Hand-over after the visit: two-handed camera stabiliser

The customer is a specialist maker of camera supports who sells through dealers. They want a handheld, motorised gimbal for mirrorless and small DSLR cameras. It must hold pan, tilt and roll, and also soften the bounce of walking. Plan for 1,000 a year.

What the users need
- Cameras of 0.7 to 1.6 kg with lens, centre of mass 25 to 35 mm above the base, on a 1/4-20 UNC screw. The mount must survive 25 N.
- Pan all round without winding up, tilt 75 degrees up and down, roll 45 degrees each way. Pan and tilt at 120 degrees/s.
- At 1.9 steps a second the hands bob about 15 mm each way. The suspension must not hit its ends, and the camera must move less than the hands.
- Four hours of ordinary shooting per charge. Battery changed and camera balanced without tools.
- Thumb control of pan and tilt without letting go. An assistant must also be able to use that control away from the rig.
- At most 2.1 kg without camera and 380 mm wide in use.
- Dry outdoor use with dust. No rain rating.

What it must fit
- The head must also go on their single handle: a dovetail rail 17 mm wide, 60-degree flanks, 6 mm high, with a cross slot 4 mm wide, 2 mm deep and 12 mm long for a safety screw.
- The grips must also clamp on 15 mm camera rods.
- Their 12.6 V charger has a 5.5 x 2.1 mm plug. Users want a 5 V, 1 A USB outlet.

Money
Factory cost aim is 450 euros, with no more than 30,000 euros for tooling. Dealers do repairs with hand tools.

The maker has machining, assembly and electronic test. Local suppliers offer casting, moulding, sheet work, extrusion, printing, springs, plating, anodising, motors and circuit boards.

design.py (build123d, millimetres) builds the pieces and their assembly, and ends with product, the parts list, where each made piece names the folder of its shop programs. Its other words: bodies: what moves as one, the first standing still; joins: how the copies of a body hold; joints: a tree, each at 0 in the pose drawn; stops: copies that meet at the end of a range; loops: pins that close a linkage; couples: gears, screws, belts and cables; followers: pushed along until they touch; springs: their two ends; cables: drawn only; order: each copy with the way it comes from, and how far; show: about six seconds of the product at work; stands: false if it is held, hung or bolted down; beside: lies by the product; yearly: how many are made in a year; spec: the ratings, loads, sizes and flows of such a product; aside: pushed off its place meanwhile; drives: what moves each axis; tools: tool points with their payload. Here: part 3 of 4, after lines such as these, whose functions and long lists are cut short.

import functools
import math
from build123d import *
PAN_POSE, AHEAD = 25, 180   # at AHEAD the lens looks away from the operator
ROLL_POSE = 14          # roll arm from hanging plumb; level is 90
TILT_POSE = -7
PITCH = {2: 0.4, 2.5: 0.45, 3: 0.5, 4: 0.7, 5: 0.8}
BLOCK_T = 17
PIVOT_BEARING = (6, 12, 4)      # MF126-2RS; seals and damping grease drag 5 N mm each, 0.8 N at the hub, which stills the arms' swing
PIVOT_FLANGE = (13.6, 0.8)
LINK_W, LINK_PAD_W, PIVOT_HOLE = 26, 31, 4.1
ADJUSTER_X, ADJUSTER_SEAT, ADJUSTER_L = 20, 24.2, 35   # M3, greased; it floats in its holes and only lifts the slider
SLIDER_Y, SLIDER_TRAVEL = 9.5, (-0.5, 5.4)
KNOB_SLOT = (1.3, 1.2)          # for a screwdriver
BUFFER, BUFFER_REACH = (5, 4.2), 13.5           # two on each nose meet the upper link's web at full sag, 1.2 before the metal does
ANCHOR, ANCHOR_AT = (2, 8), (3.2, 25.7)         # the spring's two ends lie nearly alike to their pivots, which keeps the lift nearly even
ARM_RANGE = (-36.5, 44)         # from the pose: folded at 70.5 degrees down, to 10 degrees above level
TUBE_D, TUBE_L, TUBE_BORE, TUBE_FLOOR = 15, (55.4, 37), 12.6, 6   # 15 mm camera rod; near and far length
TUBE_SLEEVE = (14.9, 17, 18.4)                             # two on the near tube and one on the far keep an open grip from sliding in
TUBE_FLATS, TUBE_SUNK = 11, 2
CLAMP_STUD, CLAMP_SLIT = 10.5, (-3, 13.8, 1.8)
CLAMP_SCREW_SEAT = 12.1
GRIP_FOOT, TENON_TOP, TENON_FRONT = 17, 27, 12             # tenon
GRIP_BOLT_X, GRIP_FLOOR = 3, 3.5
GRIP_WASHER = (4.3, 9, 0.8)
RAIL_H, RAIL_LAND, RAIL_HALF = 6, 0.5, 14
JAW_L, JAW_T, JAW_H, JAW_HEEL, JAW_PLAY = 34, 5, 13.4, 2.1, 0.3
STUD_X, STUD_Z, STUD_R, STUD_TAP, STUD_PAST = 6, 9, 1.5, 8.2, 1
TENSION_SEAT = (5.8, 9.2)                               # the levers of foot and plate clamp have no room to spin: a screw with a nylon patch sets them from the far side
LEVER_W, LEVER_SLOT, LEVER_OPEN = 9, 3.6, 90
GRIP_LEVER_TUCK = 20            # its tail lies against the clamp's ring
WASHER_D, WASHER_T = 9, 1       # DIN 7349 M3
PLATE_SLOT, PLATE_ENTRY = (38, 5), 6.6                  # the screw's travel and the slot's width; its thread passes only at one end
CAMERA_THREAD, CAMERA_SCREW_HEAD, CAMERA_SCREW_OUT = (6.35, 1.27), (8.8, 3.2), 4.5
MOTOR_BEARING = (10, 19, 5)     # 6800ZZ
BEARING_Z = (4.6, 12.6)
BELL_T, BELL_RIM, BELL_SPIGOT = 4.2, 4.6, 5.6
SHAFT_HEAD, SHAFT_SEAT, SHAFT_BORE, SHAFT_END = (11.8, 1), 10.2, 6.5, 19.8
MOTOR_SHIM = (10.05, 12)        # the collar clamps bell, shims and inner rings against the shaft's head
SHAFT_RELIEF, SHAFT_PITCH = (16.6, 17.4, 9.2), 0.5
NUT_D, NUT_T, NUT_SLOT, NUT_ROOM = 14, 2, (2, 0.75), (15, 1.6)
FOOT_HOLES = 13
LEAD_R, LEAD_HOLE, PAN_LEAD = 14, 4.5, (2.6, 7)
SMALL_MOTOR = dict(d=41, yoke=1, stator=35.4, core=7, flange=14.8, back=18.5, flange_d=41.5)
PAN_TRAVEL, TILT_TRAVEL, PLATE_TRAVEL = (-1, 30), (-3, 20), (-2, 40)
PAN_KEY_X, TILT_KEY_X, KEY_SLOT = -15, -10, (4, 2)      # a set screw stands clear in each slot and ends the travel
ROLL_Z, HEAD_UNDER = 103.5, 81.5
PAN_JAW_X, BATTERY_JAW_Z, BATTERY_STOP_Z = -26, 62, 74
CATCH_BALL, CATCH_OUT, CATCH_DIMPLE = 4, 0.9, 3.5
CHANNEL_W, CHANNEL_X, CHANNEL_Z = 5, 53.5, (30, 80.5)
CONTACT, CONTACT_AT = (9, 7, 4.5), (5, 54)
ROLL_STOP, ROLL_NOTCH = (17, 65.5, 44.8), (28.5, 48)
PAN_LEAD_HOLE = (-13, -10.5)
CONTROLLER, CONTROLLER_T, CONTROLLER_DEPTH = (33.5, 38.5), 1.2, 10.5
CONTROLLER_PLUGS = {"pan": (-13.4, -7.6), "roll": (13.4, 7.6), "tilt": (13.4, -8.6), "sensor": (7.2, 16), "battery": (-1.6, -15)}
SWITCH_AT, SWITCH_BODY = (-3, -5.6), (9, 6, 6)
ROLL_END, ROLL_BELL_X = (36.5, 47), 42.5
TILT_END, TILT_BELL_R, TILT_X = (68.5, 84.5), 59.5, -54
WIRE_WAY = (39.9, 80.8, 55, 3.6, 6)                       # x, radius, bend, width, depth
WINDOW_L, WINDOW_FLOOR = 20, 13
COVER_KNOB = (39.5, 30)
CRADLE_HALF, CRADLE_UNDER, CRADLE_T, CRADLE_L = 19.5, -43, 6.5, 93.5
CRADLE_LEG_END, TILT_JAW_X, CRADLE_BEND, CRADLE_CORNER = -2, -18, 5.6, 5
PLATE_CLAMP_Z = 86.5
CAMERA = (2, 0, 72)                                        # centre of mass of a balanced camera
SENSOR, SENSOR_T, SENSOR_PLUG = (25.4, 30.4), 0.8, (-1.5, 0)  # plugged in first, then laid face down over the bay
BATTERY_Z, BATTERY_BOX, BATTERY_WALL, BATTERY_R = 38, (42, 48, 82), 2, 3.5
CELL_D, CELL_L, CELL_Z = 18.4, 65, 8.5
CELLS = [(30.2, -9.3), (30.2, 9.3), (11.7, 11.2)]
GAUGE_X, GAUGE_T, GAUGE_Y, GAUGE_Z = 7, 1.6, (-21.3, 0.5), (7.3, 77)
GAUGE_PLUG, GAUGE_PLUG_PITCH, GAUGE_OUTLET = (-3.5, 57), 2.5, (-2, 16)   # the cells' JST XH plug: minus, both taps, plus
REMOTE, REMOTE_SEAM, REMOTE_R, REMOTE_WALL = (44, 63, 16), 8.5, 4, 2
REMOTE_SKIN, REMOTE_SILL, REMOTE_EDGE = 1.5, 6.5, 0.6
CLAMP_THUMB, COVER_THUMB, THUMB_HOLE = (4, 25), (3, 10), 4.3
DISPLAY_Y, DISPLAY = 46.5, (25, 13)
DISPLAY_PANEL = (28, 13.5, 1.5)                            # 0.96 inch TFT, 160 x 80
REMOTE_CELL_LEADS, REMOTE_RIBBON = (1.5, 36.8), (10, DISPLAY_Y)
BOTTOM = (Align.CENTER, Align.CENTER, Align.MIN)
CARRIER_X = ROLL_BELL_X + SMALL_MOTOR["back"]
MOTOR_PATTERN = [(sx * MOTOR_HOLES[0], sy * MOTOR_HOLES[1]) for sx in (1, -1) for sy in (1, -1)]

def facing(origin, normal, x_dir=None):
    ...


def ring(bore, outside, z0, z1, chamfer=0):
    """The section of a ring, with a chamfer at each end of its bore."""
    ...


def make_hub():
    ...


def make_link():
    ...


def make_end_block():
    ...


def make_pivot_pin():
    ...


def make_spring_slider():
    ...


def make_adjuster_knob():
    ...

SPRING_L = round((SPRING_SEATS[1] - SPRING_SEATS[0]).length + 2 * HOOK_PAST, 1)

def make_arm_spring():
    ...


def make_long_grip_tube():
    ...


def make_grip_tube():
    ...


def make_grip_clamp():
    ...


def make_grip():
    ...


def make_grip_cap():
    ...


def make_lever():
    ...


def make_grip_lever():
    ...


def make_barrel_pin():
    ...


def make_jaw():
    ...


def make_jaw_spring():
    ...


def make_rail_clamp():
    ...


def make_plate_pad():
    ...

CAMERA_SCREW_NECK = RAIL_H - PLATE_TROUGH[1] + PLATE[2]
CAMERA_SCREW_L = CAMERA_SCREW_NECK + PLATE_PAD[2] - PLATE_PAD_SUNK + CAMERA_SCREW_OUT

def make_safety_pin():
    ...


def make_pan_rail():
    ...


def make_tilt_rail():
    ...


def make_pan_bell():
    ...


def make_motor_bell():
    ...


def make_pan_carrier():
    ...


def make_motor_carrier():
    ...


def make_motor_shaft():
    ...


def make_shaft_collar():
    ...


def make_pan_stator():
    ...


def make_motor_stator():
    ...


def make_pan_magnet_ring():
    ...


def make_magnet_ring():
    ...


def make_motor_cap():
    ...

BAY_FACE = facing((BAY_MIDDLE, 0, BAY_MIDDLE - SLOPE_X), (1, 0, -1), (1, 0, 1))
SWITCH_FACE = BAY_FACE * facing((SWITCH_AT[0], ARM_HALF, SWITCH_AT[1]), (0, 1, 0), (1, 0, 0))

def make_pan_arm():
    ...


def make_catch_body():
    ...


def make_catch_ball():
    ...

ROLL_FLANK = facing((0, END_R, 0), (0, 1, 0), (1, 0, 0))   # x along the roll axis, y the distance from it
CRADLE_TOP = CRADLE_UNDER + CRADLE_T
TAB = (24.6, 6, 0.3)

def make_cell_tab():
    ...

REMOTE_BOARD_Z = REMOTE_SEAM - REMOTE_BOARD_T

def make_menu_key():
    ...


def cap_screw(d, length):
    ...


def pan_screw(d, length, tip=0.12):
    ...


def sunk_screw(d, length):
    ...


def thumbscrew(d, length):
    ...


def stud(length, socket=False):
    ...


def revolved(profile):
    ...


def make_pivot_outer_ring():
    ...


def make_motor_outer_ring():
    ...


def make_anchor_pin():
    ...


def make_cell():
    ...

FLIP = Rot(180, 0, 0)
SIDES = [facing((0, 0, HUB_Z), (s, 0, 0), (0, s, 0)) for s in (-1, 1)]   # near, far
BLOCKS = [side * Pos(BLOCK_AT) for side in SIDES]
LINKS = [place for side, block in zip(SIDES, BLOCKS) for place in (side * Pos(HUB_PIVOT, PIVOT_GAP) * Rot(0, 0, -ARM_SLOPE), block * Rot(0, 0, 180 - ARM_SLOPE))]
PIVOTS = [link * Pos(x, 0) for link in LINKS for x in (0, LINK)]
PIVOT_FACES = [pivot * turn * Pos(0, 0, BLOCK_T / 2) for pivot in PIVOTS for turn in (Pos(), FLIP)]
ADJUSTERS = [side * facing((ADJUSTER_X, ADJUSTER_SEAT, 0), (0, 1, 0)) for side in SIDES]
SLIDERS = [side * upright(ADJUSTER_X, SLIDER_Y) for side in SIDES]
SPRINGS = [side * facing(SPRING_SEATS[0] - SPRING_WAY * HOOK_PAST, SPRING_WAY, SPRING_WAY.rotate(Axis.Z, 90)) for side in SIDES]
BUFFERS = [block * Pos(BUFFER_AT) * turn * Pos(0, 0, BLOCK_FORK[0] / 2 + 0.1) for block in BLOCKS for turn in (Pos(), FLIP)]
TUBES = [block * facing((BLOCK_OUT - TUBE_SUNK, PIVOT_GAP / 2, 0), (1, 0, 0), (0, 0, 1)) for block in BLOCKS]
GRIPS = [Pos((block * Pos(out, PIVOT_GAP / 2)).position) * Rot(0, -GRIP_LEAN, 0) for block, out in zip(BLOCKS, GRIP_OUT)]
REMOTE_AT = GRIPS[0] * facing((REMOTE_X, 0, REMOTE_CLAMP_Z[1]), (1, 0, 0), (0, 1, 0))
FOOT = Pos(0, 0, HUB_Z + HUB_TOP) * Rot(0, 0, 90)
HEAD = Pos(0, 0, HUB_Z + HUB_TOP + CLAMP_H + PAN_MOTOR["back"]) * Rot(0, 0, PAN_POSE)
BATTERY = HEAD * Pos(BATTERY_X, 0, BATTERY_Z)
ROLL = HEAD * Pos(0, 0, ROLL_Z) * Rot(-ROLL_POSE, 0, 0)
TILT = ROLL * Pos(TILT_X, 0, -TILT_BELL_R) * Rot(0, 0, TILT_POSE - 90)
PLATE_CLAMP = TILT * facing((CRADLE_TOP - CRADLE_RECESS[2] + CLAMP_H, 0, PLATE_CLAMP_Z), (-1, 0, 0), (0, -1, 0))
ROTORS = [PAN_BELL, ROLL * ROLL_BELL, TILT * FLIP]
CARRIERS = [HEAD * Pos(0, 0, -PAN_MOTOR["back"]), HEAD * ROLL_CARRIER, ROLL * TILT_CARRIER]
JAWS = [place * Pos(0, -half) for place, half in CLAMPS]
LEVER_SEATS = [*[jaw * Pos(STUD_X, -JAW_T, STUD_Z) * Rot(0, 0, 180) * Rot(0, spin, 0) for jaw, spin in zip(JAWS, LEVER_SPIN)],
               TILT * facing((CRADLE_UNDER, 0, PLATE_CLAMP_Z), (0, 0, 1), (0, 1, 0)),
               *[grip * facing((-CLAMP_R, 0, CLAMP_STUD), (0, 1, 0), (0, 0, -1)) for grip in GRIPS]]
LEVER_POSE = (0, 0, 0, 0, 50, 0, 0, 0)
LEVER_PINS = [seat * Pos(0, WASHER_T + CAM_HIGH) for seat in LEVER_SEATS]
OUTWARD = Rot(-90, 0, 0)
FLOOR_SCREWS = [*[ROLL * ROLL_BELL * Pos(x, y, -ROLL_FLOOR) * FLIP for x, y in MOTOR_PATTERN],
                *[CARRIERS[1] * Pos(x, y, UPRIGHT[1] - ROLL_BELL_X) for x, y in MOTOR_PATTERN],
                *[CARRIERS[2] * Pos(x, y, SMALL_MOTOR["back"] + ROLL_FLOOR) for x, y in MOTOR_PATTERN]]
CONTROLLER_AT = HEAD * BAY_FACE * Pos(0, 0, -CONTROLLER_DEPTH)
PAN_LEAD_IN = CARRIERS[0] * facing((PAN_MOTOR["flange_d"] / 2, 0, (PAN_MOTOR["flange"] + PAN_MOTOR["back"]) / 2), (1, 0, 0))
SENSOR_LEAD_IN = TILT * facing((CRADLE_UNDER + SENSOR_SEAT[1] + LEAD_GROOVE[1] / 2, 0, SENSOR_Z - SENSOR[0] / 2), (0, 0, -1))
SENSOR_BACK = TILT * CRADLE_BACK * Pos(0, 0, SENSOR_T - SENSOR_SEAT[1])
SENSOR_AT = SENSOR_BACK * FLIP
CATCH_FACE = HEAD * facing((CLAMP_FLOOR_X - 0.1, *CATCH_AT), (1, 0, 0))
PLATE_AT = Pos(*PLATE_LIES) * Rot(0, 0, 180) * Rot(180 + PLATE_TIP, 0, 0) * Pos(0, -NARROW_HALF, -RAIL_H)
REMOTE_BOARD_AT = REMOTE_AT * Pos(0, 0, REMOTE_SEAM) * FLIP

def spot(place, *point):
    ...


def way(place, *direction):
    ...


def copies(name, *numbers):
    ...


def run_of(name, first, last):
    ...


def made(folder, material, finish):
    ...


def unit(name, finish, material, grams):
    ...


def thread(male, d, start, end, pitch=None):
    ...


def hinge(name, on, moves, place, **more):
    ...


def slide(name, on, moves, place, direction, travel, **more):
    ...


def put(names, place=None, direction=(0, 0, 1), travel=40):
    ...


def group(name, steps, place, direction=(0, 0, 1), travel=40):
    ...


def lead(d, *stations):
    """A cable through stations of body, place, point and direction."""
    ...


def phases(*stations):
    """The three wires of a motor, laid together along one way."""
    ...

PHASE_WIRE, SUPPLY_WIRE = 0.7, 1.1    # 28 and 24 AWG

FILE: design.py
ALU, PROFILE, STAINLESS, SHEET_ALU = "aluminium 6061-T6", "aluminium 6063-T6", "stainless steel 303", "aluminium 5052-H32"
BLACK, BLUE, BRIGHT, BLACK_ABS = "#17181a anodised aluminium", "#2b45c4 anodised aluminium", "stainless steel", "#17181a plastic"
PACK = "3S1P pack of 18650 lithium cells with spot-welded tabs, 11.1 V 3400 mAh"   # glued together and sleeved; the sleeve is not drawn
PIVOT_UNIT, CATCH_UNIT = "flanged ball bearing MF126-2RS with damping grease", "smooth ball plunger 5 x 6, 4 to 7 N"
ARMS = ("near", "far")
GRIP_TUBES = ("Long grip tube-1", "Grip tube-1")
TUBE_SLEEVES = (copies("Tube sleeve", 1, 2), copies("Tube sleeve", 3))
MOTORS = ("pan", "roll", "tilt")
LEVERS = ("foot lever", "pan lever", "battery lever", "tilt lever", "plate lever", "cradle lever", "near grip lever", "far grip lever")
LEVER_COPIES = run_of("Lever", 1, 6) + copies("Grip lever", 1, 2)
STUDS = ("Tension screw-1", *run_of("Lever stud", 1, 3), "Tension screw-2", "Lever stud-4", *copies("Pinch screw", 1, 2))
LEVER_BODIES = ("hub", "pan arm", "pan arm", "cradle", "plate clamp", "plate clamp", "near grip", "far grip")
HUB_PIVOTS, BLOCK_PIVOTS = [(1, 4), (5, 8)], [(2, 3), (6, 7)]
BELLS = ("Pan bell-1", "Motor bell-1", "Motor bell-2")
RINGS = ("Pan magnet ring-1", "Magnet ring-1", "Magnet ring-2")
HOLDERS = ("Pan carrier-1", "Motor carrier-1", "Motor carrier-2")
STATORS = ("Pan stator-1", "Motor stator-1", "Motor stator-2")


def at_pivots(name, pivots):
    return copies(name, *[2 * p - k for p in pivots for k in (1, 0)])


def rotor_parts(k):
    return [BELLS[k], RINGS[k], f"Motor shaft-{k + 1}", f"Shaft collar-{k + 1}", f"Bell shim-{k + 1}", f"Bearing spacer-{k + 1}", *copies("Motor bearing inner", 2 * k + 1, 2 * k + 2)]


def stator_parts(k):
    return [HOLDERS[k], STATORS[k], *copies("Motor bearing outer", 2 * k + 1, 2 * k + 2), f"Lead bush-{k}" if k else "Lead sleeve-1"]


def clamp_parts(n):
    return [f"Barrel pin-{n}", f"Cam washer-{n}", STUDS[n - 1], *[f"Jaw-{n}", f"Jaw spring-{n}"] * (n < 6)]


def link_parts(n):
    pivots = (2 * n - 1, 2 * n)
    return [f"Link-{n}", *[c for name in ("Pivot bearing inner", "Pivot pin", "Pivot screw") for c in at_pivots(name, pivots)]]


REMOTE_PARTS = ["Remote clamp-1", "Remote bar-1", "Remote front-1", "Remote back-1", "Remote board-1", "Display-1", "Joystick-1", "Joystick cap-1", "Record key-1", "Remote cell-1", "Cell pad-1",
                *copies("Clamp thumbscrew", 1, 2), *copies("Remote foot screw", 1, 2), *copies("Menu key", 1, 2), *run_of("Case screw", 1, 5), *run_of("Remote screw", 1, 4)]
PLATE_PARTS = ["Camera plate-1", *run_of("Plate pad", 1, 4), *copies("Safety pin", 1, 2), "Camera screw-1"]


def arm_bodies(k):
    side, n = ARMS[k], k + 1
    return {f"{side} upper link": link_parts(2 * k + 1), f"{side} lower link": link_parts(2 * k + 2),
            f"{side} block": [f"End block-{n}", GRIP_TUBES[k], *TUBE_SLEEVES[k], f"Tube screw-{n}", f"Spring anchor pin-{n}", *at_pivots("Arm buffer", [n]), *at_pivots("Pivot bearing outer", BLOCK_PIVOTS[k])],
            f"{side} adjuster": [f"Adjuster screw-{n}", f"Adjuster knob-{n}"], f"{side} slider": [f"Spring slider-{n}"],
            f"{side} grip": [f"{name}-{n}" for name in ("Grip clamp", "Grip", "Grip washer", "Grip bolt", "Grip cap")] + clamp_parts(7 + k) + REMOTE_PARTS * (k == 0)}


def arm_joints(k):
    side, n, upper = ARMS[k], k + 1, 4 * k
    return [hinge(f"{side} arm", "hub", f"{side} upper link", PIVOTS[upper], range=list(ARM_RANGE)),
            hinge(f"{side} lower pivot", "hub", f"{side} lower link", PIVOTS[upper + 3]),
            hinge(f"{side} block pivot", f"{side} upper link", f"{side} block", PIVOTS[upper + 1]),
            hinge(f"{side} grip swivel", f"{side} block", f"{side} grip", TUBES[k], holds_by=[f"Grip clamp-{n}", GRIP_TUBES[k]], after={f"{side} grip lever": LEVER_OPEN}),
            hinge(f"{side} adjuster", "hub", f"{side} adjuster", ADJUSTERS[k], range=[-360 * t / PITCH[3] for t in SLIDER_TRAVEL[::-1]]),
            slide(f"{side} spring anchor", "hub", f"{side} slider", SIDES[k] * Pos(ADJUSTER_X, SLIDER_Y), (0, 1, 0), SLIDER_TRAVEL)]


def lever_steps(n):
    seat, pin = LEVER_SEATS[n - 1], LEVER_PINS[n - 1]
    return [put(f"Cam washer-{n}", seat, (0, 1, 0)), *group(LEVERS[n - 1], [put(LEVER_COPIES[n - 1]), put(f"Barrel pin-{n}", pin)], seat, (0, 1, 0))]


def clamp_steps(n):
    jaw, stud = JAWS[n - 1], STUDS[n - 1]
    return [put(stud, jaw, (0, 1 if stud.startswith("Tension") else -1, 0)), put(f"Jaw spring-{n}", jaw, (0, -1, 0)), put(f"Jaw-{n}", jaw, (0, -1, 0)), *lever_steps(n)]


def pivot_steps(pivots):
    """Each bearing takes its stub pin, and is then pressed home by its flange."""
    return [step for n in (2 * p - face for face in (1, 0) for p in pivots)
            for step in group(f"pivot {n}", [put([f"Pivot bearing outer-{n}", f"Pivot bearing inner-{n}"]), put(f"Pivot pin-{n}", PIVOT_FACES[n - 1])], PIVOT_FACES[n - 1])]


def pivot_screws(pivots):
    return [put(copies("Pivot screw", *[2 * p - face for p in pivots]), PIVOT_FACES[2 * pivots[0] - face - 1]) for face in (1, 0)]


def arm_steps(k):
    """The spring is drawn out and dropped onto its two anchors from above; the upper link then closes the arm."""
    side, n, upper = ARMS[k], k + 1, 4 * k
    block = [put(f"End block-{n}"), put(f"Spring anchor pin-{n}", SIDES[k]), *pivot_steps(BLOCK_PIVOTS[k]), *[put(f"Arm buffer-{b}", BUFFERS[b - 1], travel=10) for b in (2 * n - 1, 2 * n)]]
    slider = {"put": [f"Spring slider-{n}"], "turn": {"at": spot(SLIDERS[k], 0, 0, 0), "axis": way(SLIDERS[k], 0, 0, 1), "angle": 90},
              "path": [way(SIDES[k], 0, sum(SLIDER_TRAVEL) / 2, 0), way(SIDES[k], 30, 0, 0)]}
    return [slider, put(f"Adjuster screw-{n}", ADJUSTERS[k], travel=50), put(f"Adjuster knob-{n}", ADJUSTERS[k], (0, 0, -1), 15), *pivot_steps(HUB_PIVOTS[k]),
            put(f"Link-{2 * k + 2}", LINKS[2 * k + 1], (0, 1, 0)), *pivot_screws([upper + 4]), *group(f"{side} block", block, SIDES[k], (1, 1, 0)), *pivot_screws([upper + 3]),
            put(f"Arm spring-{n}", SPRINGS[k], (1, 0, 0)), put(f"Link-{2 * k + 1}", LINKS[2 * k], (0, 1, 0)), *pivot_screws([upper + 1, upper + 2])]


def grip_steps(k):
    n, grip = k + 1, GRIPS[k]
    steps = [put(f"Grip clamp-{n}"), put(f"Pinch screw-{n}", grip, (1, 0, 0)), *lever_steps(7 + k), put(f"Grip-{n}", grip),
             put(f"Grip washer-{n}", grip, travel=100), put(f"Grip bolt-{n}", grip, travel=100), put(f"Grip cap-{n}", grip), put(GRIP_TUBES[k], TUBES[k], travel=60),
             *[put(c, TUBES[k], (0, 0, -1)) for c in TUBE_SLEEVES[k][::-1]]]
    return [*group(f"{ARMS[k]} grip", steps, TUBES[k]), put(f"Tube screw-{n}", TUBES[k], travel=70)]


def motor_steps(k):
    place, down = CARRIERS[k], (0, 0, -1)
    rings = [[f"Motor bearing outer-{n}", f"Motor bearing inner-{n}"] for n in (2 * k + 1, 2 * k + 2)]
    bush = [put(f"Lead bush-{k}", place)] if k else []
    rotor = [put(BELLS[k]), put(f"Motor shaft-{k + 1}", place, down), put(RINGS[k], place), put(f"Bell shim-{k + 1}", place)]
    return [put(HOLDERS[k]), put(rings[0], place, down), put(f"Bearing spacer-{k + 1}", place), put(rings[1], place), put(STATORS[k], place, down), *bush,
            *group(f"{MOTORS[k]} rotor", rotor, place, down), put(f"Shaft collar-{k + 1}", place)]


REMOTE_STEPS = [
    put("Remote front-1"), put("Display-1", REMOTE_AT),
    *group("remote board", [put("Remote board-1"), put(["Joystick-1", "Record key-1", *copies("Menu key", 1, 2)], REMOTE_BOARD_AT)], REMOTE_AT),
    put(copies("Remote screw", 3, 4), REMOTE_AT), put("Joystick cap-1", REMOTE_AT, (0, 0, -1)),
    *group("remote back", [put("Remote back-1"), put("Cell pad-1", REMOTE_AT, (0, 0, -1)), put("Remote cell-1", REMOTE_AT, (0, 0, -1))], REMOTE_AT), put(run_of("Case screw", 1, 5), REMOTE_AT),
    put("Remote screw-1", REMOTE_AT, (1, 0, 0)), put("Remote screw-2", REMOTE_AT, (-1, 0, 0)),
    put("Remote clamp-1", GRIPS[0], (0, 0, -1)), put(copies("Remote foot screw", 1, 2), GRIPS[0], (0, 0, -1))]
BATTERY_STEPS = [
    put("Battery front-1"), put("Battery rail-1", BATTERY, (-1, 0, 0)), put(copies("Battery rail screw", 1, 2), BATTERY, (1, 0, 0)), put("Battery contact-1", BATTERY, (-1, 0, 0)),
    {"group": "gauge", "steps": [put("Gauge board-1"), put(["USB socket-1", "Charging socket-1", "Gauge button-1"], BATTERY, (1, 0, 0))]},
    {"put": ["@gauge"], "path": [way(BATTERY, 0, 2.2, 0), way(BATTERY, 40, 0, 0)]}, put(copies("Gauge screw", 1, 2), BATTERY, (1, 0, 0)),
    *group("pack", [put("Cell-2"), put("Cell tab-1", BATTERY), put("Cell tab-2", BATTERY, (0, 0, -1)), put("Cell-1", BATTERY, (0, 0, -1), 80), put("Cell-3", BATTERY, travel=80)], BATTERY, (1, 0, 0)),
    *group("battery back", [put("Battery back-1"), put("Pack pad-1", BATTERY, (-1, 0, 0))], BATTERY, (1, 0, 0)), put(run_of("Shell screw", 1, 4), BATTERY, (1, 0, 0))]
CRADLE_STEPS = [
    put("Cradle-1"), *clamp_steps(4),
    *group("plate clamp", [put("Rail clamp-2"), *clamp_steps(5), put(STUDS[5], PLATE_CLAMP)], PLATE_CLAMP, (0, 0, -1)), *lever_steps(6)]
ROLL_STEPS = [
    put("Roll arm-1"), put("Tilt stop-1", ROLL),
    *group("tilt motor", [*motor_steps(2), put("Tilt lug-1", ROTORS[2], (0, 1, 0)), put("Tilt rail-1", TILT), put(run_of("Rail screw", 5, 8), TILT)], TILT),
    put(run_of("Motor screw", 9, 12), CARRIERS[2]), *group("roll motor", motor_steps(1), CARRIERS[1]), put(run_of("Motor screw", 1, 4), ROLL, (-1, 0, 0), 20),
    put("Wire cover-1", ROLL * ROLL_FLANK), put("Cover thumbscrew-1", ROLL * ROLL_FLANK), put("Motor cap-1", ROLL, (-1, 0, 0), 20), put("Motor cap-2", CARRIERS[2])]
ARM_STEPS = [
    put("Pan arm-1"), put("Controller board-1", CONTROLLER_AT), put(copies("Board screw", 1, 2), CONTROLLER_AT), put("Power switch-1", HEAD * SWITCH_FACE),
    put("Roll stop-1", HEAD, (-1, 0, 0)), put(["Catch body-1", "Catch ball-1"], CATCH_FACE), *clamp_steps(2), *clamp_steps(3)]
HEAD_STEPS = [
    *motor_steps(0), put("Lead sleeve-1", PAN_LEAD_IN), put("Pan rail-1", HEAD), put(run_of("Rail screw", 1, 4), HEAD),
    *group("foot", [put("Rail clamp-1"), put("Slide stop-3", FOOT)], FOOT, (0, 0, -1)), put(copies("Foot screw", 1, 2), FOOT, (0, 0, -1)),
    *group("pan arm", ARM_STEPS, HEAD, (1, 0, 0), 85), put("Slide stop-1", HEAD), *group("roll arm", ROLL_STEPS, HEAD, (-1, 0, 0)), put(run_of("Motor screw", 5, 8), CARRIERS[1]),
    put(["Arm contact-1", "Channel cover-1", "Head cover-1"], HEAD, (1, 0, 0)),
    *group("cradle", CRADLE_STEPS, TILT, (-1, 0, 0), 45), put("Slide stop-2", TILT, travel=20),
    # The sensor board and the two board covers go on last, when the wires are plugged in.
    put("Lead sleeve-2", SENSOR_BACK), put("Sensor board-1", SENSOR_BACK), put("Sensor cover-1", SENSOR_BACK), put(run_of("Cover screw", 1, 4), SENSOR_BACK),
    {"group": "cover", "steps": [put("Controller cover-1"), put("Grommet-1", CONTROLLER_AT)]}, {"put": ["@cover"], "path": [way(CONTROLLER_AT, 8, 0, 0), way(CONTROLLER_AT, 0, 0, 40)]},
    put(run_of("Board screw", 3, 6), CONTROLLER_AT)]
PLATE_STEPS = [
    put("Camera plate-1"), put(run_of("Plate pad", 1, 4), PLATE_AT, (0, 0, -1)), put(copies("Safety pin", 1, 2), PLATE_AT),
    {"put": ["Camera screw-1"], "path": [way(PLATE_AT, PLATE_SLOT[0] / 2, 0, 0), way(PLATE_AT, 0, 0, 20)]}]

UP, BACK, FORTH = (0, 0, 1), (1, 0, 0), (-1, 0, 0)
WIRE_X, WIRE_R, WIRE_BEND = WIRE_WAY[:3]
WIRE_CURVE = (WIRE_X - WIRE_BEND * (1 - math.sqrt(0.5)), WIRE_R - WIRE_BEND * (1 - math.sqrt(0.5)))


def on_plug(name, direction=UP):
    return "pan arm", CONTROLLER_AT, (*CONTROLLER_PLUGS[name], CONTROLLER_T), direction


def up_the_arm(lane):
    """From a plug of the controller up the channel of the pan arm, in one of three lanes."""
    x, y = CHANNEL_X + 2.7 + 1.6 * lane, 1.6 * lane
    return [on_plug(("tilt", "roll", "sensor")[lane + 1]), ("pan arm", HEAD * BAY_FACE, (12.5, 4 * lane + 2 * (lane > -1), -3), (0.5, -1 if lane > -1 else 1, 0.1)),
            ("pan arm", HEAD, (x, -1.4, CHANNEL_Z[0] + 8), UP), ("pan arm", HEAD, (x, -1.4, BATTERY_STOP_Z - 4), UP), ("pan arm", HEAD, (CARRIER_X + 2.5, y, CHANNEL_Z[1] + 4), UP)]


def through_roll(lane):
    """Through the roll shaft and along the edge of the roll arm."""
    flank, y, deep = ROLL * ROLL_FLANK, 0.8 * lane, -3.4 + 0.8 * lane
    return [*up_the_arm(lane), ("pan arm", HEAD, (CARRIER_X + 2.5, y, ROLL_Z - 4.5), UP), ("pan arm", HEAD, (CARRIER_X - 2, y, ROLL_Z), FORTH),
            ("roll", ROLL, (ROLL_BELL_X - 0.5, 0, y), FORTH), ("roll", ROLL, (ROLL_END[0] + 1, 4.5, y), (0, 1, 0)), ("roll", ROLL, (ROLL_END[0] + 1, 11, y - 1), (0, 1, -0.3)),
            ("roll", flank, (WIRE_X, 10 + 2 * lane, deep - 1), (0.1, 1, 0.6)), ("roll", flank, (COVER_KNOB[0] + 2.7, COVER_KNOB[1], deep), (0, 1, 0)),
            ("roll", flank, (WIRE_X - 1.3, COVER_KNOB[1] + 8, deep), (-0.3, 1, 0)), ("roll", flank, (*WIRE_CURVE, deep), (-1, 1, 0)), ("roll", flank, (WIRE_X - WIRE_BEND, WIRE_R, deep), FORTH), ("roll", flank, (TILT_X + WINDOW_L - 2, WIRE_R, deep), FORTH)]


def in_battery(d, *stations):
    return lead(d, *[("battery", BATTERY, point, direction) for point, direction in stations])


def to_gauge(pin, direction, aside=0):
    """Into the cells' plug on the gauge board."""
    y, z = GAUGE_PLUG[0], GAUGE_PLUG[1] + pin * GAUGE_PLUG_PITCH
    return [((ON_GAUGE + 12, y + aside, z - 5 * direction[2]), direction), ((ON_GAUGE + 7, y, z), FORTH), ((ON_GAUGE, y, z), FORTH)]


DOWN, ON_GAUGE, CELL_TOP, UNDER_TILT = (0, 0, -1), GAUGE_X + GAUGE_T, CELL_Z + CELL_L, TILT_END[1] - TILT_BELL_R - 1.6
CABLES = [
    *phases(on_plug("pan"), ("pan arm", HEAD * BAY_FACE, (*PAN_LEAD_HOLE, 1), UP),
         ("pan arm", HEAD, (48, 8, -6), DOWN), ("pan", HEAD, (42, 3, -12), FORTH), ("pan", HEAD, (29, 0, -2.5), FORTH), ("pan", HEAD, (23.5, 0, -2.5), FORTH), ("pan", HEAD, (19.5, 0, -6), DOWN)),
    *phases(*up_the_arm(0), ("pan arm", CARRIERS[1], (LEAD_R, 0, SMALL_MOTOR["back"] - 2), DOWN), ("pan arm", CARRIERS[1], (LEAD_R, 0, SMALL_MOTOR["flange"] - 0.8), DOWN)),
    *phases(*through_roll(-1), ("roll", CARRIERS[2], (12, -11, UNDER_TILT), (-0.2, 1, 0)), ("roll", CARRIERS[2], (LEAD_R, -4.5, UNDER_TILT), (0, 1, 0)),
         ("roll", CARRIERS[2], (LEAD_R, 0, UNDER_TILT - 4.5), DOWN), ("roll", CARRIERS[2], (LEAD_R, 0, SMALL_MOTOR["flange"] - 0.8), DOWN)),
    lead(1.5, *through_roll(1), ("roll", CARRIERS[2], (4, -12, UNDER_TILT), (-0.6, 1, 0)), ("roll", CARRIERS[2], (0, -4.5, UNDER_TILT), (0, 1, 0)), ("roll", CARRIERS[2], (0, 0, UNDER_TILT - 4.5), DOWN),
         ("tilt", TILT, (0.4, 0, -3), UP), ("tilt", TILT, (-4.5, 0, 1.6), FORTH), ("tilt", TILT, (-26, 0, 1.2), FORTH),
         # The slack for the tilt balance lies sideways, between the cradle and the roll arm.
         ("tilt", TILT, (-33.5, -2, -3), (-0.7, -0.6, -0.4)), ("tilt", TILT, (-41, -11.5, -4.5), FORTH), ("cradle", TILT, (CRADLE_UNDER - 5, -6, -3.5), (0, 1, 0.3)),
         ("cradle", TILT, (CRADLE_UNDER - 1.5, -0.5, 2.5), (0.5, 0.2, 1)), ("cradle", SENSOR_LEAD_IN, (0, 0, 3), DOWN), ("cradle", SENSOR_LEAD_IN, (0, 0, -4.5), DOWN),
         ("cradle", SENSOR_AT, (*SENSOR_PLUG, SENSOR_T + 0.7), BACK)),
    lead(SUPPLY_WIRE, ("pan arm", HEAD, (CHANNEL_X + 2.2, 1.5, CONTACT_AT[1] - CONTACT[1] / 2), DOWN), ("pan arm", HEAD, (CHANNEL_X + 2.2, 1.5, CHANNEL_Z[0] + 8), DOWN),
         ("pan arm", HEAD * BAY_FACE, (6, -5, -3), (-1, 1, 0)), ("pan arm", HEAD * SWITCH_FACE, (2, 0, -SWITCH_BODY[2]), UP)),
    lead(SUPPLY_WIRE, ("pan arm", HEAD * SWITCH_FACE, (-2, 0, -SWITCH_BODY[2]), DOWN), ("pan arm", HEAD * BAY_FACE, (-4, -8, -3.5), (0, -1, 0)), on_plug("battery", DOWN)),

    lead(SUPPLY_WIRE, ("pan arm", HEAD, (CHANNEL_X + 4, 1.5, CONTACT_AT[1] - CONTACT[1] / 2), DOWN), ("pan arm", HEAD, (CHANNEL_X + 4, 1.5, CHANNEL_Z[0] + 8), DOWN),
         ("pan arm", HEAD * BAY_FACE, (4, -4, -2.5), (-1, -1, 0)), on_plug("battery", DOWN)),
    in_battery(SUPPLY_WIRE, ((*CELLS[0], CELL_Z), DOWN), ((25, -6, 4), FORTH), ((ON_GAUGE + 11, -3.5, 12), UP), *to_gauge(0, UP)),
    in_battery(SUPPLY_WIRE, ((*CELLS[2], CELL_TOP), UP), ((14, 5, 78), (0.5, -1, 0)), *to_gauge(3, DOWN)),
    in_battery(1, ((CELLS[0][0], 0, CELL_TOP + TAB[2]), UP), ((25, -1, 78), FORTH), *to_gauge(1, DOWN, 1.4)),
    in_battery(1, ((21, 10.2, CELL_Z - TAB[2]), DOWN), ((20, 4, 4.5), (0, -1, 0)), ((ON_GAUGE + 12, -1, 12), UP), *to_gauge(2, UP, 2.8)),
    *[in_battery(SUPPLY_WIRE, ((GAUGE_X, GAUGE_OUTLET[0], GAUGE_OUTLET[1] + z), FORTH), ((3, 1.5, GAUGE_OUTLET[1] + z), (-0.4, 1, 0)), ((0, CONTACT_AT[0], CONTACT_AT[1] - BATTERY_Z + z), FORTH))
      for z in (-1.3, 1.3)],
    *[lead(0.8, ("near grip", REMOTE_AT, (x, 30, 12.5), (0, 1, 0)), ("near grip", REMOTE_AT, (x, REMOTE_CELL_LEADS[1], REMOTE_SEAM), DOWN)) for x in (-REMOTE_CELL_LEADS[0], REMOTE_CELL_LEADS[0])],
    lead(0.3, ("near grip", REMOTE_AT, (DISPLAY_PANEL[0] / 2, DISPLAY_Y, REMOTE_SKIN + 1), BACK), ("near grip", REMOTE_AT, (DISPLAY_PANEL[0] / 2 + 2.5, DISPLAY_Y, 4.5), UP),
         ("near grip", REMOTE_AT, (*REMOTE_RIBBON, REMOTE_BOARD_Z - 0.6), FORTH)),
]

product = {
    "name": "Five-axis handheld camera gimbal",
    "yearly": 1000,
    "pieces": {
        "Hub": made("hub", ALU, BLACK), "Link": made("link", ALU, BLACK), "End block": made("end_block", ALU, BLACK),
        "Pivot pin": made("pivot_pin", STAINLESS, BRIGHT), "Spring slider": made("spring_slider", STAINLESS, BRIGHT),
        "Adjuster knob": made("adjuster_knob", STAINLESS, BRIGHT), "Arm spring": made("arm_spring", "spring steel", "zinc steel"),
        "Long grip tube": made("long_grip_tube", ALU, BLACK), "Grip tube": made("grip_tube", ALU, BLACK), "Grip clamp": made("grip_clamp", ALU, BLACK),
        "Grip": made("grip", "PA6-GF30", "#1b1c1d plastic"), "Grip cap": made("grip_cap", "TPE", "black rubber"),
        "Rail clamp": made("rail_clamp", ALU, BLUE), "Jaw": made("jaw", PROFILE, BLUE), "Lever": made("lever", ALU, BLUE), "Grip lever": made("grip_lever", ALU, BLUE),
        "Barrel pin": made("barrel_pin", STAINLESS, BRIGHT), "Jaw spring": made("jaw_spring", "stainless steel 304", BRIGHT), "Camera plate": made("camera_plate", ALU, BLACK),
        "Pan rail": made("pan_rail", PROFILE, BLUE), "Tilt rail": made("tilt_rail", PROFILE, BLUE), "Battery rail": made("battery_rail", PROFILE, BLACK),
        "Pan bell": made("pan_bell", ALU, BLACK), "Pan carrier": made("pan_carrier", ALU, BLACK),
        "Motor bell": made("motor_bell", ALU, BLACK), "Motor carrier": made("motor_carrier", ALU, BLACK), "Motor cap": made("motor_cap", ALU, BLACK),
        "Motor shaft": made("motor_shaft", STAINLESS, BRIGHT) | {"threads": [thread(True, MOTOR_BEARING[0], (0, 0, SHAFT_RELIEF[1]), (0, 0, SHAFT_END), SHAFT_PITCH)]},
        "Shaft collar": made("shaft_collar", "brass C360", "brass") | {"threads": [thread(False, MOTOR_BEARING[0], (0, 0, 0), (0, 0, NUT_T), SHAFT_PITCH)]},
        "Pan arm": made("pan_arm", ALU, BLACK), "Cradle": made("cradle", ALU, BLACK),
        "Roll arm": made("roll_arm", ALU, BLACK),
        "Controller cover": made("controller_cover", "ABS", BLACK_ABS), "Channel cover": made("channel_cover", SHEET_ALU, BLACK), "Head cover": made("head_cover", SHEET_ALU, BLACK),
        "Wire cover": made("wire_cover", SHEET_ALU, BLACK), "Sensor cover": made("sensor_cover", "ABS", BLACK_ABS),
        "Battery front": made("battery_front", "ABS", "#202123 plastic"), "Battery back": made("battery_back", "ABS", "#202123 plastic"),
        "Remote clamp": made("remote_clamp", ALU, BLACK),
        "Remote bar": made("remote_bar", ALU, BLACK), "Remote front": made("remote_front", ALU, BLACK), "Remote back": made("remote_back", "ABS", BLACK_ABS),   # plastic, for the radio's antenna
        "Joystick cap": made("joystick_cap", ALU, "aluminium"),
        "Controller board": made("controller_board", "FR4", "green plastic"), "Sensor board": made("sensor_board", "FR4", "green plastic"),
        "Gauge board": made("gauge_board", "FR4", "green plastic"), "Remote board": made("remote_board", "FR4", "green plastic"),
        "Pan stator": unit("frameless gimbal motor 4708, 24N22P, 11 ohm, 0.35 Nm/A, 12 V", "copper", "steel", 60),
        "Pan magnet ring": unit("frameless gimbal motor 4708, 24N22P, 11 ohm, 0.35 Nm/A, 12 V", "blackened steel", "steel", 34),
        "Motor stator": unit("frameless gimbal motor 3507, 24N22P, 9 ohm, 0.18 Nm/A, 12 V", "copper", "steel", 26),
        "Magnet ring": unit("frameless gimbal motor 3507, 24N22P, 9 ohm, 0.18 Nm/A, 12 V", "blackened steel", "steel", 17),
        "Pivot bearing outer": unit(PIVOT_UNIT, "steel", "steel", 1.3), "Pivot bearing inner": unit(PIVOT_UNIT, "steel", "steel", 0.6),
        "Motor bearing outer": {"bought": "BEARING 6800"}, "Motor bearing inner": {"bought": "BEARING 6800"},
        "Bell shim": unit("shim ring 10 x 12 x 0.4", BRIGHT, "stainless steel", 0.1),
        "Bearing spacer": unit("spacer ring and shims 10 x 12, stacked to 3", BRIGHT, "stainless steel", 0.8),
        "Cam washer": unit("hardened heavy washer DIN 7349 M3, 3.2 x 9 x 1, 300 HV", "zinc steel", "steel", 0.4),
        "Arm buffer": unit("polyurethane round cord 5 x 4.2, 90 Shore A", "black rubber", "polyurethane rubber", 0.1), "Spring anchor pin": {"bought": "ISO2338 2x8"},
        "Catch body": unit(CATCH_UNIT, BRIGHT, "stainless steel", 0.4), "Catch ball": unit(CATCH_UNIT, BRIGHT, "stainless steel", 0.3),
        "Plate pad": unit("self-adhesive rubber pad 23 x 9 x 1", "black rubber", "rubber", 0.2), "Safety pin": unit("smooth spring plunger 4 x 8 with 2.5 pin, 2 to 4 N", BRIGHT, "stainless steel", 0.6),
        "Camera screw": unit("captive slotted camera screw 1/4-20 UNC", BRIGHT, "stainless steel", 3.5)
        | {"threads": [thread(True, CAMERA_THREAD[0], (0, 0, -CAMERA_SCREW_NECK - 0.2), (0, 0, -CAMERA_SCREW_L), CAMERA_THREAD[1])]},
        "Adjuster screw": unit("fully threaded socket cap screw M3 x 35, class 12.9", "blackened steel", "steel", 2) | {"threads": [thread(True, 3, (0, 0, 0), (0, 0, -ADJUSTER_L))]},
        "Pivot screw": {"bought": "ISO7045 M4x8"}, "Tension screw": {"bought": "ISO4762 M3x30"}, "Tube screw": {"bought": "ISO4762 M5x16"},
        "Pinch screw": {"bought": "ISO7045 M3x30"}, "Grip bolt": {"bought": "ISO4762 M4x12"}, "Grip washer": {"bought": "ISO7089 M4"}, "Foot screw": {"bought": "ISO10642 M3x12"},
        "Lever stud": {"bought": "ROD M3x20"}, "Rail screw": {"bought": "ISO10642 M3x10"}, "Slide stop": {"bought": "ISO4026 M3x8"},
        "Motor screw": {"bought": "ISO10642 M3x8"}, "Roll stop": {"bought": "ISO4762 M3x10"}, "Tilt stop": {"bought": "ISO4762 M3x10"}, "Tilt lug": {"bought": "ISO4762 M2.5x5"},
        "Board screw": {"bought": "ISO7045 M2x5"}, "Cover screw": {"bought": "ISO7045 M2x5"}, "Remote screw": {"bought": "ISO7045 M2x5"},
        "Battery rail screw": {"bought": "ISO7045 M3x6"}, "Shell screw": {"bought": "TAPPING 2.2x9.5"}, "Gauge screw": {"bought": "TAPPING 2.2x6.5"},
        "Remote foot screw": {"bought": "ISO4762 M3x12"}, "Case screw": {"bought": "ISO10642 M2x12", "finish": BRIGHT},
        "Cover thumbscrew": unit("knurled thumbscrew M3 x 10", "nickel", "brass", 6) | {"threads": [thread(True, 3, (0, 0, 0), (0, 0, -COVER_THUMB[1]))]},
        "Clamp thumbscrew": unit("knurled thumbscrew M4 x 25", "nickel", "brass", 8) | {"threads": [thread(True, 4, (0, 0, 0), (0, 0, -CLAMP_THUMB[1]))]},
        "Cell": unit(PACK, "#3a9a58 plastic", "steel", 46), "Cell tab": unit(PACK, "nickel", "nickel", 0.4),
        "Power switch": unit("push-in rocker switch 12 V 3 A", "black plastic", "nylon", 1),
        "Arm contact": unit("2-pole battery connector with spring pins, 12 V 3 A", "black plastic", "nylon", 0.5), "Battery contact": unit("2-pole battery connector with contact pads, 12 V 3 A", "black plastic", "nylon", 0.7),
        "USB socket": unit("right-angle USB type A socket 5 V 1 A", "nickel", "steel", 2), "Charging socket": unit("charging socket DC-005, 5.5 x 2.1, 12.6 V 2 A", "black plastic", "nylon", 1.6),
        "Gauge button": unit("side-action tact switch with round cap", "#2a2b2d plastic", "nylon", 0.7),
        "Display": unit("0.96 inch TFT display 160 x 80 with 8-way flex, 3.3 V", "#0b0d14 plastic", "glass", 1.6), "Joystick": unit("flat two-axis thumb joystick 10 kohm with ribbed stem", "black plastic", "nylon", 2.5),
        "Record key": unit("tact switch with round cap", "#d0262c plastic", "nylon", 0.6), "Menu key": unit("tact switch with oval cap", "#c9cbcc plastic", "nylon", 0.4),
        "Grommet": unit("rubber grommet 2 x 5", "black rubber", "rubber", 0.1), "Lead sleeve": unit("silicone sleeve 1.6 x 2.6 x 7", "black rubber", "silicone", 0.1),
        "Tube sleeve": unit("silicone sleeve 15 x 17 x 18.4", "black rubber", "silicone", 1.1),
        "Lead bush": unit("silicone sleeve 2.5 x 4.5 x 3.5", "black rubber", "silicone", 0.1), "Pack pad": unit("self-adhesive foam strip 30 x 26 x 0.9", "black rubber", "foam", 0.1),
        "Cell pad": unit("double-sided foam tape 30 x 22 x 0.5", "black rubber", "foam", 0.1),
        "Remote cell": unit("lithium polymer cell 402030, 3.7 V 200 mAh, with protection and thermistor", "aluminium", "lithium polymer", 4.5),
    },
    "bodies": {
        # The head comes off the hub's rail sideways, once the foot's tension screw is backed off; its foot and the hub are one body here
        "hub": ["Hub-1", "Rail clamp-1", "Slide stop-3", *copies("Foot screw", 1, 2), *clamp_parts(1), *rotor_parts(0), *at_pivots("Pivot bearing outer", HUB_PIVOTS[0] + HUB_PIVOTS[1])],
        **arm_bodies(0), **arm_bodies(1),
        "pan": [*stator_parts(0), "Pan rail-1", *run_of("Rail screw", 1, 4)],
        "pan arm": ["Pan arm-1", *stator_parts(1), *clamp_parts(2), *clamp_parts(3), "Slide stop-1", "Roll stop-1", *run_of("Motor screw", 5, 8), "Controller board-1", "Controller cover-1",
                    *run_of("Board screw", 1, 6), "Grommet-1", "Power switch-1", "Arm contact-1", "Channel cover-1", "Head cover-1", "Catch body-1"],
        "battery catch": ["Catch ball-1"],
        "battery": ["Battery front-1", "Battery back-1", "Battery rail-1", "Battery contact-1", "Gauge board-1", "USB socket-1", "Charging socket-1", "Gauge button-1", *run_of("Cell", 1, 3),
                    "Pack pad-1", *copies("Cell tab", 1, 2), *copies("Battery rail screw", 1, 2), *run_of("Shell screw", 1, 4), *copies("Gauge screw", 1, 2)],
        "roll": ["Roll arm-1", *rotor_parts(1), *stator_parts(2), *run_of("Motor screw", 1, 4), *run_of("Motor screw", 9, 12), *copies("Motor cap", 1, 2), "Wire cover-1", "Cover thumbscrew-1", "Tilt stop-1"],
        "tilt": [*rotor_parts(2), "Tilt rail-1", "Tilt lug-1", *run_of("Rail screw", 5, 8)],
        "cradle": ["Cradle-1", *clamp_parts(4), "Slide stop-2", "Sensor board-1", "Lead sleeve-2", "Sensor cover-1", *run_of("Cover screw", 1, 4)],
        "plate clamp": ["Rail clamp-2", *clamp_parts(5), *clamp_parts(6)],
        **{name: [LEVER_COPIES[k]] for k, name in enumerate(LEVERS)},
    },
    "joins": [
        *[join for k in range(3) for join in ([f"Motor shaft-{k + 1}", BELLS[k], "press"], [RINGS[k], BELLS[k], "glue"], [STATORS[k], HOLDERS[k], "glue"])],
        *[[f"Motor bearing outer-{n}", HOLDERS[(n - 1) // 2], "press"] for n in range(1, 7)],
        *[[c, holder, "press"] for k in (0, 1) for holder, pivots in (("Hub-1", HUB_PIVOTS[k]), (f"End block-{k + 1}", BLOCK_PIVOTS[k])) for c in at_pivots("Pivot bearing outer", pivots)],
        *[[f"Grip cap-{n}", f"Grip-{n}", "press"] for n in (1, 2)],
        *[[c, GRIP_TUBES[k], "press"] for k in (0, 1) for c in TUBE_SLEEVES[k]],
        *[[f"Pivot bearing inner-{n}", f"Pivot pin-{n}", "press"] for n in range(1, 17)],
        # Thread-locker. The other screws in metal get it too; these are the ones that stand free, or turn with a joint.
        *[[f"Shaft collar-{n}", f"Motor shaft-{n}", "glue"] for n in (1, 2, 3)], *[[f"Pivot screw-{n}", f"Pivot pin-{n}", "glue"] for n in range(1, 17)],
        *[[f"Lever stud-{k + 1}", holder, "glue"] for k, holder in enumerate(("Pan arm-1", "Pan arm-1", "Cradle-1", "Rail clamp-2"))],
        *[[f"Pinch screw-{n}", f"Grip clamp-{n}", "glue"] for n in (1, 2)], *[[f"Adjuster knob-{n}", f"Adjuster screw-{n}", "glue"] for n in (1, 2)],
        ["Slide stop-1", "Pan arm-1", "glue"], ["Slide stop-2", "Cradle-1", "glue"], ["Slide stop-3", "Rail clamp-1", "glue"], ["Roll stop-1", "Pan arm-1", "glue"], ["Tilt stop-1", "Roll arm-1", "glue"],
        # Double-sided tape, so that these peel off for service
        *[[c, "Roll arm-1", "glue"] for c in ("Motor cap-1", "Motor cap-2", "Wire cover-1")], *[[c, "Pan arm-1", "glue"] for c in ("Channel cover-1", "Head cover-1")],
        ["Pack pad-1", "Battery back-1", "glue"], ["Cell pad-1", "Remote back-1", "glue"], ["Remote cell-1", "Cell pad-1", "glue"], ["Display-1", "Remote front-1", "glue"],
        # Adhesive, solder and push fits
        ["Arm contact-1", "Pan arm-1", "glue"], ["Power switch-1", "Pan arm-1", "press"],
        ["Catch body-1", "Pan arm-1", "glue"], ["Battery contact-1", "Battery rail-1", "glue"], *[[c, "Camera plate-1", "glue"] for c in PLATE_PARTS[1:-1]],
        *[[c, f"End block-{n}", "glue"] for n in (1, 2) for c in (f"Spring anchor pin-{n}", *at_pivots("Arm buffer", [n]))],
        *[[c, "Gauge board-1", "solder"] for c in ("USB socket-1", "Charging socket-1", "Gauge button-1")],
        *[[c, "Remote board-1", "solder"] for c in ("Joystick-1", "Record key-1", "Menu key-1", "Menu key-2")],
        ["Lead sleeve-1", "Pan carrier-1", "glue"], ["Lead sleeve-2", "Cradle-1", "glue"], *[[f"Lead bush-{k}", HOLDERS[k], "glue"] for k in (1, 2)],
        ["Joystick cap-1", "Joystick-1", "press"], *[[f"Cell tab-{n}", f"Cell-{n + k}", "weld"] for n in (1, 2) for k in (0, 1)],
    ],
    "joints": [
        # Pan turns all round: no wire crosses it, and the battery passes inside the remote and the grips even with the balance slide out.
        hinge("pan", "hub", "pan", HEAD),
        slide("pan balance", "pan", "pan arm", HEAD * Pos(PAN_JAW_X, 0, RAIL_H / 2), BACK, PAN_TRAVEL, holds_by=["Jaw-2", "Pan rail-1"], after={"pan lever": LEVER_OPEN}),
        hinge("roll", "pan arm", "roll", ROLL * facing((ROLL_BELL_X, 0, 0), FORTH), range=[-ROLL_POSE, 180 - ROLL_POSE]),
        hinge("tilt", "roll", "tilt", TILT, range=[-90 - TILT_POSE, 90 - TILT_POSE]),
        slide("tilt balance", "tilt", "cradle", TILT * Pos(TILT_JAW_X, 0, RAIL_H / 2), FORTH, TILT_TRAVEL, holds_by=["Jaw-4", "Tilt rail-1"], after={"tilt lever": LEVER_OPEN}),
        slide("roll balance", "cradle", "plate clamp", TILT * Pos(CRADLE_TOP, 0, PLATE_CLAMP_Z), (0, 0, -1), PLATE_TRAVEL, holds_by=["Cam washer-6", "Cradle-1"], after={"cradle lever": LEVER_OPEN, "plate lever": -LEVER_POSE[4]}),
        slide("battery", "pan arm", "battery", BATTERY, (0, 0, -1), (0, 60), comes_out=True, holds_by=["Jaw-3", "Battery rail-1"], after={"battery lever": LEVER_OPEN}),
        slide("battery catch", "pan arm", "battery catch", CATCH_FACE, UP, (-CATCH_OUT, 0)),
        *arm_joints(0), *arm_joints(1),
        # An open lever also spins on its stud, or its screw turns in it, which sets how hard it clamps; only its swing is a joint here
        *[hinge(name, body, name, pin, range=[-pose, LEVER_OPEN - pose], holds_by=[LEVER_COPIES[k], f"Cam washer-{k + 1}"])
          for k, (name, body, pin, pose) in enumerate(zip(LEVERS, LEVER_BODIES, LEVER_PINS, LEVER_POSE))],
    ],
    "stops": [
        *[{"joint": f"{side} arm", "at": at, "between": [f"Link-{2 * k + 1}", other]} for k, side in enumerate(ARMS) for at, other in zip(ARM_RANGE, (f"Link-{2 * k + 2}", f"Arm buffer-{2 * k + 1}"))],
        *[{"joint": f"{side} spring anchor", "at": at, "between": [f"Spring slider-{k + 1}", "Hub-1"]} for k, side in enumerate(ARMS) for at in SLIDER_TRAVEL],
        *[{"joint": joint, "at": at, "between": pair} for joint, travel, pair in (("pan balance", PAN_TRAVEL, ["Slide stop-1", "Pan rail-1"]), ("tilt balance", TILT_TRAVEL, ["Slide stop-2", "Tilt rail-1"]),
                                                                                ("roll balance", PLATE_TRAVEL, [STUDS[5], "Cradle-1"])) for at in travel],
        {"joint": "battery", "at": 0, "between": ["Battery rail-1", "Pan arm-1"]},
        *[{"joint": name, "at": at - LEVER_POSE[k], "between": [LEVER_COPIES[k], STUDS[k]]} for k, name in enumerate(LEVERS) for at in (0, LEVER_OPEN)],
    ],
    "loops": [{"between": [f"{side} lower link", f"{side} block"], "at": spot(BLOCKS[k], 0, 0, 0), "axis": way(BLOCKS[k], *UP)} for k, side in enumerate(ARMS)],
    "couples": [{"follows": f"{side} spring anchor", "drive": f"{side} adjuster", "ratio": -PITCH[3] / 360, "between": [f"Spring slider-{k + 1}", f"Adjuster screw-{k + 1}"]} for k, side in enumerate(ARMS)],
    "followers": [{"joint": "battery catch", "between": ["Catch ball-1", "Battery rail-1"], "toward": 1}],
    "springs": [{"copy": f"Arm spring-{k + 1}", "from": [f"{side} slider", spot(SPRINGS[k], 0, 0, 0)], "to": [f"{side} block", spot(SPRINGS[k], 0, 0, SPRING_L)]} for k, side in enumerate(ARMS)],
    "drives": [{"joint": "pan", "by": [RINGS[0], STATORS[0]], "rated": 0.22, "peak": 0.32, "speed": 120, "brake": False},
               {"joint": "roll", "by": [STATORS[1], RINGS[1]], "rated": 0.13, "peak": 0.2, "speed": 60, "brake": False},
               {"joint": "tilt", "by": [STATORS[2], RINGS[2]], "rated": 0.13, "peak": 0.2, "speed": 120, "brake": False}],
    # The camera is screwed to the camera plate, which slides fore and aft in the plate clamp.
    "tools": [{"on": "Rail clamp-2", "at": spot(TILT, *CAMERA), "payload_kg": 1.6}],
    # Supply: three 18650 cells in series, 11.1 V, 1.3 A at rated torque and 2.9 A peak, through the gauge board's 5 A fuse and protection, the two contact blocks and the power switch
    #   to the controller, which makes 3.3 V, 0.15 A for itself and the camera sensor. The gauge board gives 5 V, 1 A to the USB socket.
    #   The pack's button wakes the protector; the 12.6 V charger sets the charging current. 3.4 Ah last 4 h at the usual 0.85 A (four fifths of rated torque), 2.6 h at rated torque.
    # Pan, roll and tilt motor: three half bridges each on the controller, 1.3 A peak; cables 1 to 3, 4 to 6 and 7 to 9, 28 AWG.
    # Camera sensor: I2C and 3.3 V from the controller; cable 10, four cores. The frame sensor is on the controller.
    # Cables 11 to 13: contact block, switch, controller. 14 to 19: cell ends, balance taps and outlet of the battery.
    # Remote: its own cell, 3.7 V, 40 mA, switched by its power key (cables 20, 21), and the display's ribbon (22); it reaches the controller by radio.
    # In the arms the wires lie together in a braided sleeve, and they get their plug housings after they are threaded; neither is drawn
    # There are no brakes, encoders or fans; the power switch cuts the drives.
    "cables": CABLES,
    "order": [
        put("Hub-1"), *arm_steps(0), *arm_steps(1), *grip_steps(0), *grip_steps(1),
        *group("remote", REMOTE_STEPS, GRIPS[0], FORTH), put("Remote bar-1", GRIPS[0], BACK), put(copies("Clamp thumbscrew", 1, 2), GRIPS[0], BACK),
        {"group": "head", "steps": HEAD_STEPS}, {"put": ["@head"], "path": [way(FOOT, 0, 4, 0), way(FOOT, 0, 0, 30)]}, *clamp_steps(1),
        {"group": "battery", "steps": BATTERY_STEPS}, put("@battery", BATTERY, DOWN, 38) | {"aside": {"Catch ball-1": way(CATCH_FACE, 0, 0, -CATCH_OUT)}},
        *group("camera plate", PLATE_STEPS, Pos(), UP),
    ],
    "show": [{"move": {"roll": 90 - ROLL_POSE, "tilt": -TILT_POSE, "pan": AHEAD - PAN_POSE, "near arm": 17, "far arm": 17}, "seconds": 1.7},
             {"move": {"pan": AHEAD - PAN_POSE + 60, "tilt": 45, "near arm": 36, "far arm": 36}, "seconds": 1.1},
             {"move": {"pan": AHEAD - PAN_POSE - 60, "tilt": -45, "near arm": 0, "far arm": 0}, "seconds": 1.5},
             {"move": {"pan": AHEAD - PAN_POSE, "tilt": -TILT_POSE, "roll": 120 - ROLL_POSE, "near arm": 30, "far arm": 30}, "seconds": 1},
             {"move": {"roll": 90 - ROLL_POSE, "near arm": 17, "far arm": 17}, "seconds": 0.7}],
    "beside": PLATE_PARTS,
    "stands": False,   # held in both hands; set down, it only balances on the ends of its lower links
    # The mass is an estimate: 1.7 kg, and 130 g for the remote. The motors carry 1.6 kg, the frame 2.5 kg.
    "spec": {"grams": 1840, "volts": 11.1, "run_hours": 4, "loads": [{"on": "Rail clamp-2", "newtons": 25, "way": [0, 0, -1], "at": spot(TILT, *CAMERA)}]},
}

if __name__ == "__main__":
    link, pivot_pin, slider, knob, spring = make_link(), make_pivot_pin(), make_spring_slider(), make_adjuster_knob(), make_arm_spring()
    block, grip_clamp, grip, grip_cap = make_end_block(), make_grip_clamp(), make_grip(), make_grip_cap()
    tube_sleeve = revolved(ring(*TUBE_SLEEVE[:2], 0, TUBE_SLEEVE[2]))
    lever, grip_lever, barrel, jaw, rail_clamp = make_lever(), make_grip_lever(), make_barrel_pin(), make_jaw(), make_rail_clamp()
    bell, carrier, shaft, collar, cap = make_motor_bell(), make_motor_carrier(), make_motor_shaft(), make_shaft_collar(), make_motor_cap()
    small_stator, magnets, cell, tab, key, clamp_screw = make_motor_stator(), make_magnet_ring(), make_cell(), make_cell_tab(), make_menu_key(), thumbscrew(*CLAMP_THUMB)
    pivot_outer, pivot_inner = make_pivot_outer_ring(), revolved(ring(PIVOT_BEARING[0], 8.18, PIVOT_FLANGE[1] - PIVOT_BEARING[2], PIVOT_FLANGE[1]))
    motor_outer, motor_inner = make_motor_outer_ring(), revolved(ring(MOTOR_BEARING[0], 12.9, 0, MOTOR_BEARING[2], 0.2))
    washer, jaw_spring, buffer = revolved(ring(3.2, WASHER_D, 0, WASHER_T)), make_jaw_spring(), Cylinder(BUFFER[0] / 2, BUFFER[1], align=BOTTOM)
    anchor, pad, safety_pin = make_anchor_pin(), make_plate_pad(), make_safety_pin()
    bell_shim, spacer = revolved(ring(*MOTOR_SHIM, BELL_T, BEARING_Z[0])), revolved(ring(*MOTOR_SHIM, BEARING_Z[0] + MOTOR_BEARING[2], BEARING_Z[1]))
    bush, sleeve = revolved(ring(2.5, LEAD_HOLE, SMALL_MOTOR["flange"], SMALL_MOTOR["back"] - 0.2)), revolved(ring(1.6, PAN_LEAD[0], -4.5, 2.5))
    grip_washer, stop_screw = revolved(ring(*GRIP_WASHER[:2], 0, GRIP_WASHER[2])), cap_screw(3, 10)
    pivot_screw, board_screw, rail_pan_screw, tension_screw = pan_screw(4, 8), pan_screw(2, 5), pan_screw(3, 6), cap_screw(3, 30)
    shell_screw, gauge_screw = pan_screw(2.2, 9.5, 0.8), pan_screw(2.2, 6.5, 0.8)
    adjuster, tube_screw, grip_bolt, pinch_screw, foot_cap_screw = cap_screw(3, ADJUSTER_L), cap_screw(5, 16), cap_screw(4, 12), pan_screw(3, 30), cap_screw(3, 12)
    foot_screw, rail_screw, floor_screw, case_screw = sunk_screw(3, 12), sunk_screw(3, 10), sunk_screw(3, 8), sunk_screw(2, 12)
    lever_stud, slide_key = stud(20), stud(8, True)
    assembly = Compound(children=[
        SIDES[1] * make_hub(),  # Hub-1
        *[place * link for place in LINKS],  # Link
        *[place * block for place in BLOCKS],  # End block
        *[place * pivot_pin for place in PIVOT_FACES],  # Pivot pin
        *[place * pivot_outer for place in PIVOT_FACES],  # Pivot bearing outer
        *[place * pivot_inner for place in PIVOT_FACES],  # Pivot bearing inner
        *[place * Pos(0, 0, (LINK_W - BLOCK_T) / 2) * pivot_screw for place in PIVOT_FACES],  # Pivot screw
        *[place * buffer for place in BUFFERS],  # Arm buffer
        *[place * Pos(*ANCHOR_AT, -ANCHOR[1] / 2) * anchor for place in BLOCKS],  # Spring anchor pin
        *[place * slider for place in SLIDERS],  # Spring slider
        *[place * adjuster for place in ADJUSTERS],  # Adjuster screw
        *[place * Pos(0, 0, -ADJUSTER_L - KNOB_SLOT[1]) * knob for place in ADJUSTERS],  # Adjuster knob
        *[place * spring for place in SPRINGS],  # Arm spring
        TUBES[0] * make_long_grip_tube(),  # Long grip tube-1
        TUBES[1] * make_grip_tube(),  # Grip tube-1
        *[place * Pos(0, 0, TUBE_SUNK + k * TUBE_SLEEVE[2]) * tube_sleeve for place, k in ((TUBES[0], 0), (TUBES[0], 1), (TUBES[1], 0))],  # Tube sleeve
        *[place * Pos(0, 0, TUBE_FLOOR) * tube_screw for place in TUBES],  # Tube screw
        *[place * grip_clamp for place in GRIPS],  # Grip clamp
        *[place * facing((CLAMP_SCREW_SEAT, 0, CLAMP_STUD), (1, 0, 0)) * pinch_screw for place in GRIPS],  # Pinch screw
        *[place * grip for place in GRIPS],  # Grip
        *[place * Pos(GRIP_BOLT_X, 0, TENON_TOP + GRIP_FLOOR) * grip_washer for place in GRIPS],  # Grip washer
        *[place * Pos(GRIP_BOLT_X, 0, TENON_TOP + GRIP_FLOOR + GRIP_WASHER[2]) * grip_bolt for place in GRIPS],  # Grip bolt
        *[place * grip_cap for place in GRIPS],  # Grip cap
        *[place * rail_clamp for place in (FOOT, PLATE_CLAMP)],  # Rail clamp
        *[FOOT * Pos(s * FOOT_HOLES, 0, RAIL_H) * FLIP * foot_screw for s in (1, -1)],  # Foot screw
        *[place * jaw for place in JAWS],  # Jaw
        *[place * facing((STUD_X, JAW_PLAY, STUD_Z), (0, -1, 0)) * jaw_spring for place in JAWS],  # Jaw spring
        *[place * Pos(STUD_X, TENSION_SEAT[1], STUD_Z) * OUTWARD * tension_screw for place in (FOOT, PLATE_CLAMP)],  # Tension screw
        *[place * Rot(0, 0, angle) * lever for place, angle in zip(LEVER_PINS[:6], LEVER_POSE)],  # Lever
        *[place * Rot(0, 0, -GRIP_LEVER_TUCK) * grip_lever for place in LEVER_PINS[6:]],  # Grip lever
        *[place * barrel for place in LEVER_PINS],  # Barrel pin
        *[place * OUTWARD * washer for place in LEVER_SEATS],  # Cam washer
        *[place * Pos(0, STUD_PAST) * OUTWARD * lever_stud for place, name in zip(LEVER_PINS, STUDS) if name.startswith("Lever")],  # Lever stud
        ROTORS[0] * make_pan_bell(),  # Pan bell-1
        ROTORS[0] * make_pan_magnet_ring(),  # Pan magnet ring-1
        CARRIERS[0] * make_pan_carrier(),  # Pan carrier-1
        CARRIERS[0] * make_pan_stator(),  # Pan stator-1
        *[place * bell for place in ROTORS[1:]],  # Motor bell
        *[place * magnets for place in ROTORS[1:]],  # Magnet ring
        *[place * carrier for place in CARRIERS[1:]],  # Motor carrier
        *[place * small_stator for place in CARRIERS[1:]],  # Motor stator
        *[place * shaft for place in ROTORS],  # Motor shaft
        *[place * Pos(0, 0, BEARING_Z[1] + MOTOR_BEARING[2]) * collar for place in ROTORS],  # Shaft collar
        *[place * bell_shim for place in ROTORS],  # Bell shim
        *[place * spacer for place in ROTORS],  # Bearing spacer
        *[place * Pos(LEAD_R, 0) * bush for place in CARRIERS[1:]],  # Lead bush
        *[place * Pos(0, 0, z) * motor_outer for place in CARRIERS for z in BEARING_Z],  # Motor bearing outer
        *[place * Pos(0, 0, z) * motor_inner for place in ROTORS for z in BEARING_Z],  # Motor bearing inner
        HEAD * make_pan_rail(),  # Pan rail-1
        TILT * make_tilt_rail(),  # Tilt rail-1
        *[place * Pos(x, y, RAIL_H) * rail_screw for place in (HEAD, TILT) for x, y in MOTOR_PATTERN],  # Rail screw
        *[place * Pos(x, 0, RAIL_H + 6.7) * slide_key for place, x in ((HEAD, PAN_KEY_X), (TILT, TILT_KEY_X), (FOOT, 0))],  # Slide stop
        HEAD * make_pan_arm(),  # Pan arm-1
        CATCH_FACE * make_catch_body(),  # Catch body-1
        CATCH_FACE * Pos(0, 0, CATCH_OUT - CATCH_BALL / 2) * make_catch_ball(),  # Catch ball-1
        *[place * floor_screw for place in FLOOR_SCREWS],  # Motor screw
        HEAD * facing((ROLL_STOP[2] + 3, *ROLL_STOP[:2]), (-1, 0, 0)) * stop_screw,  # Roll stop-1
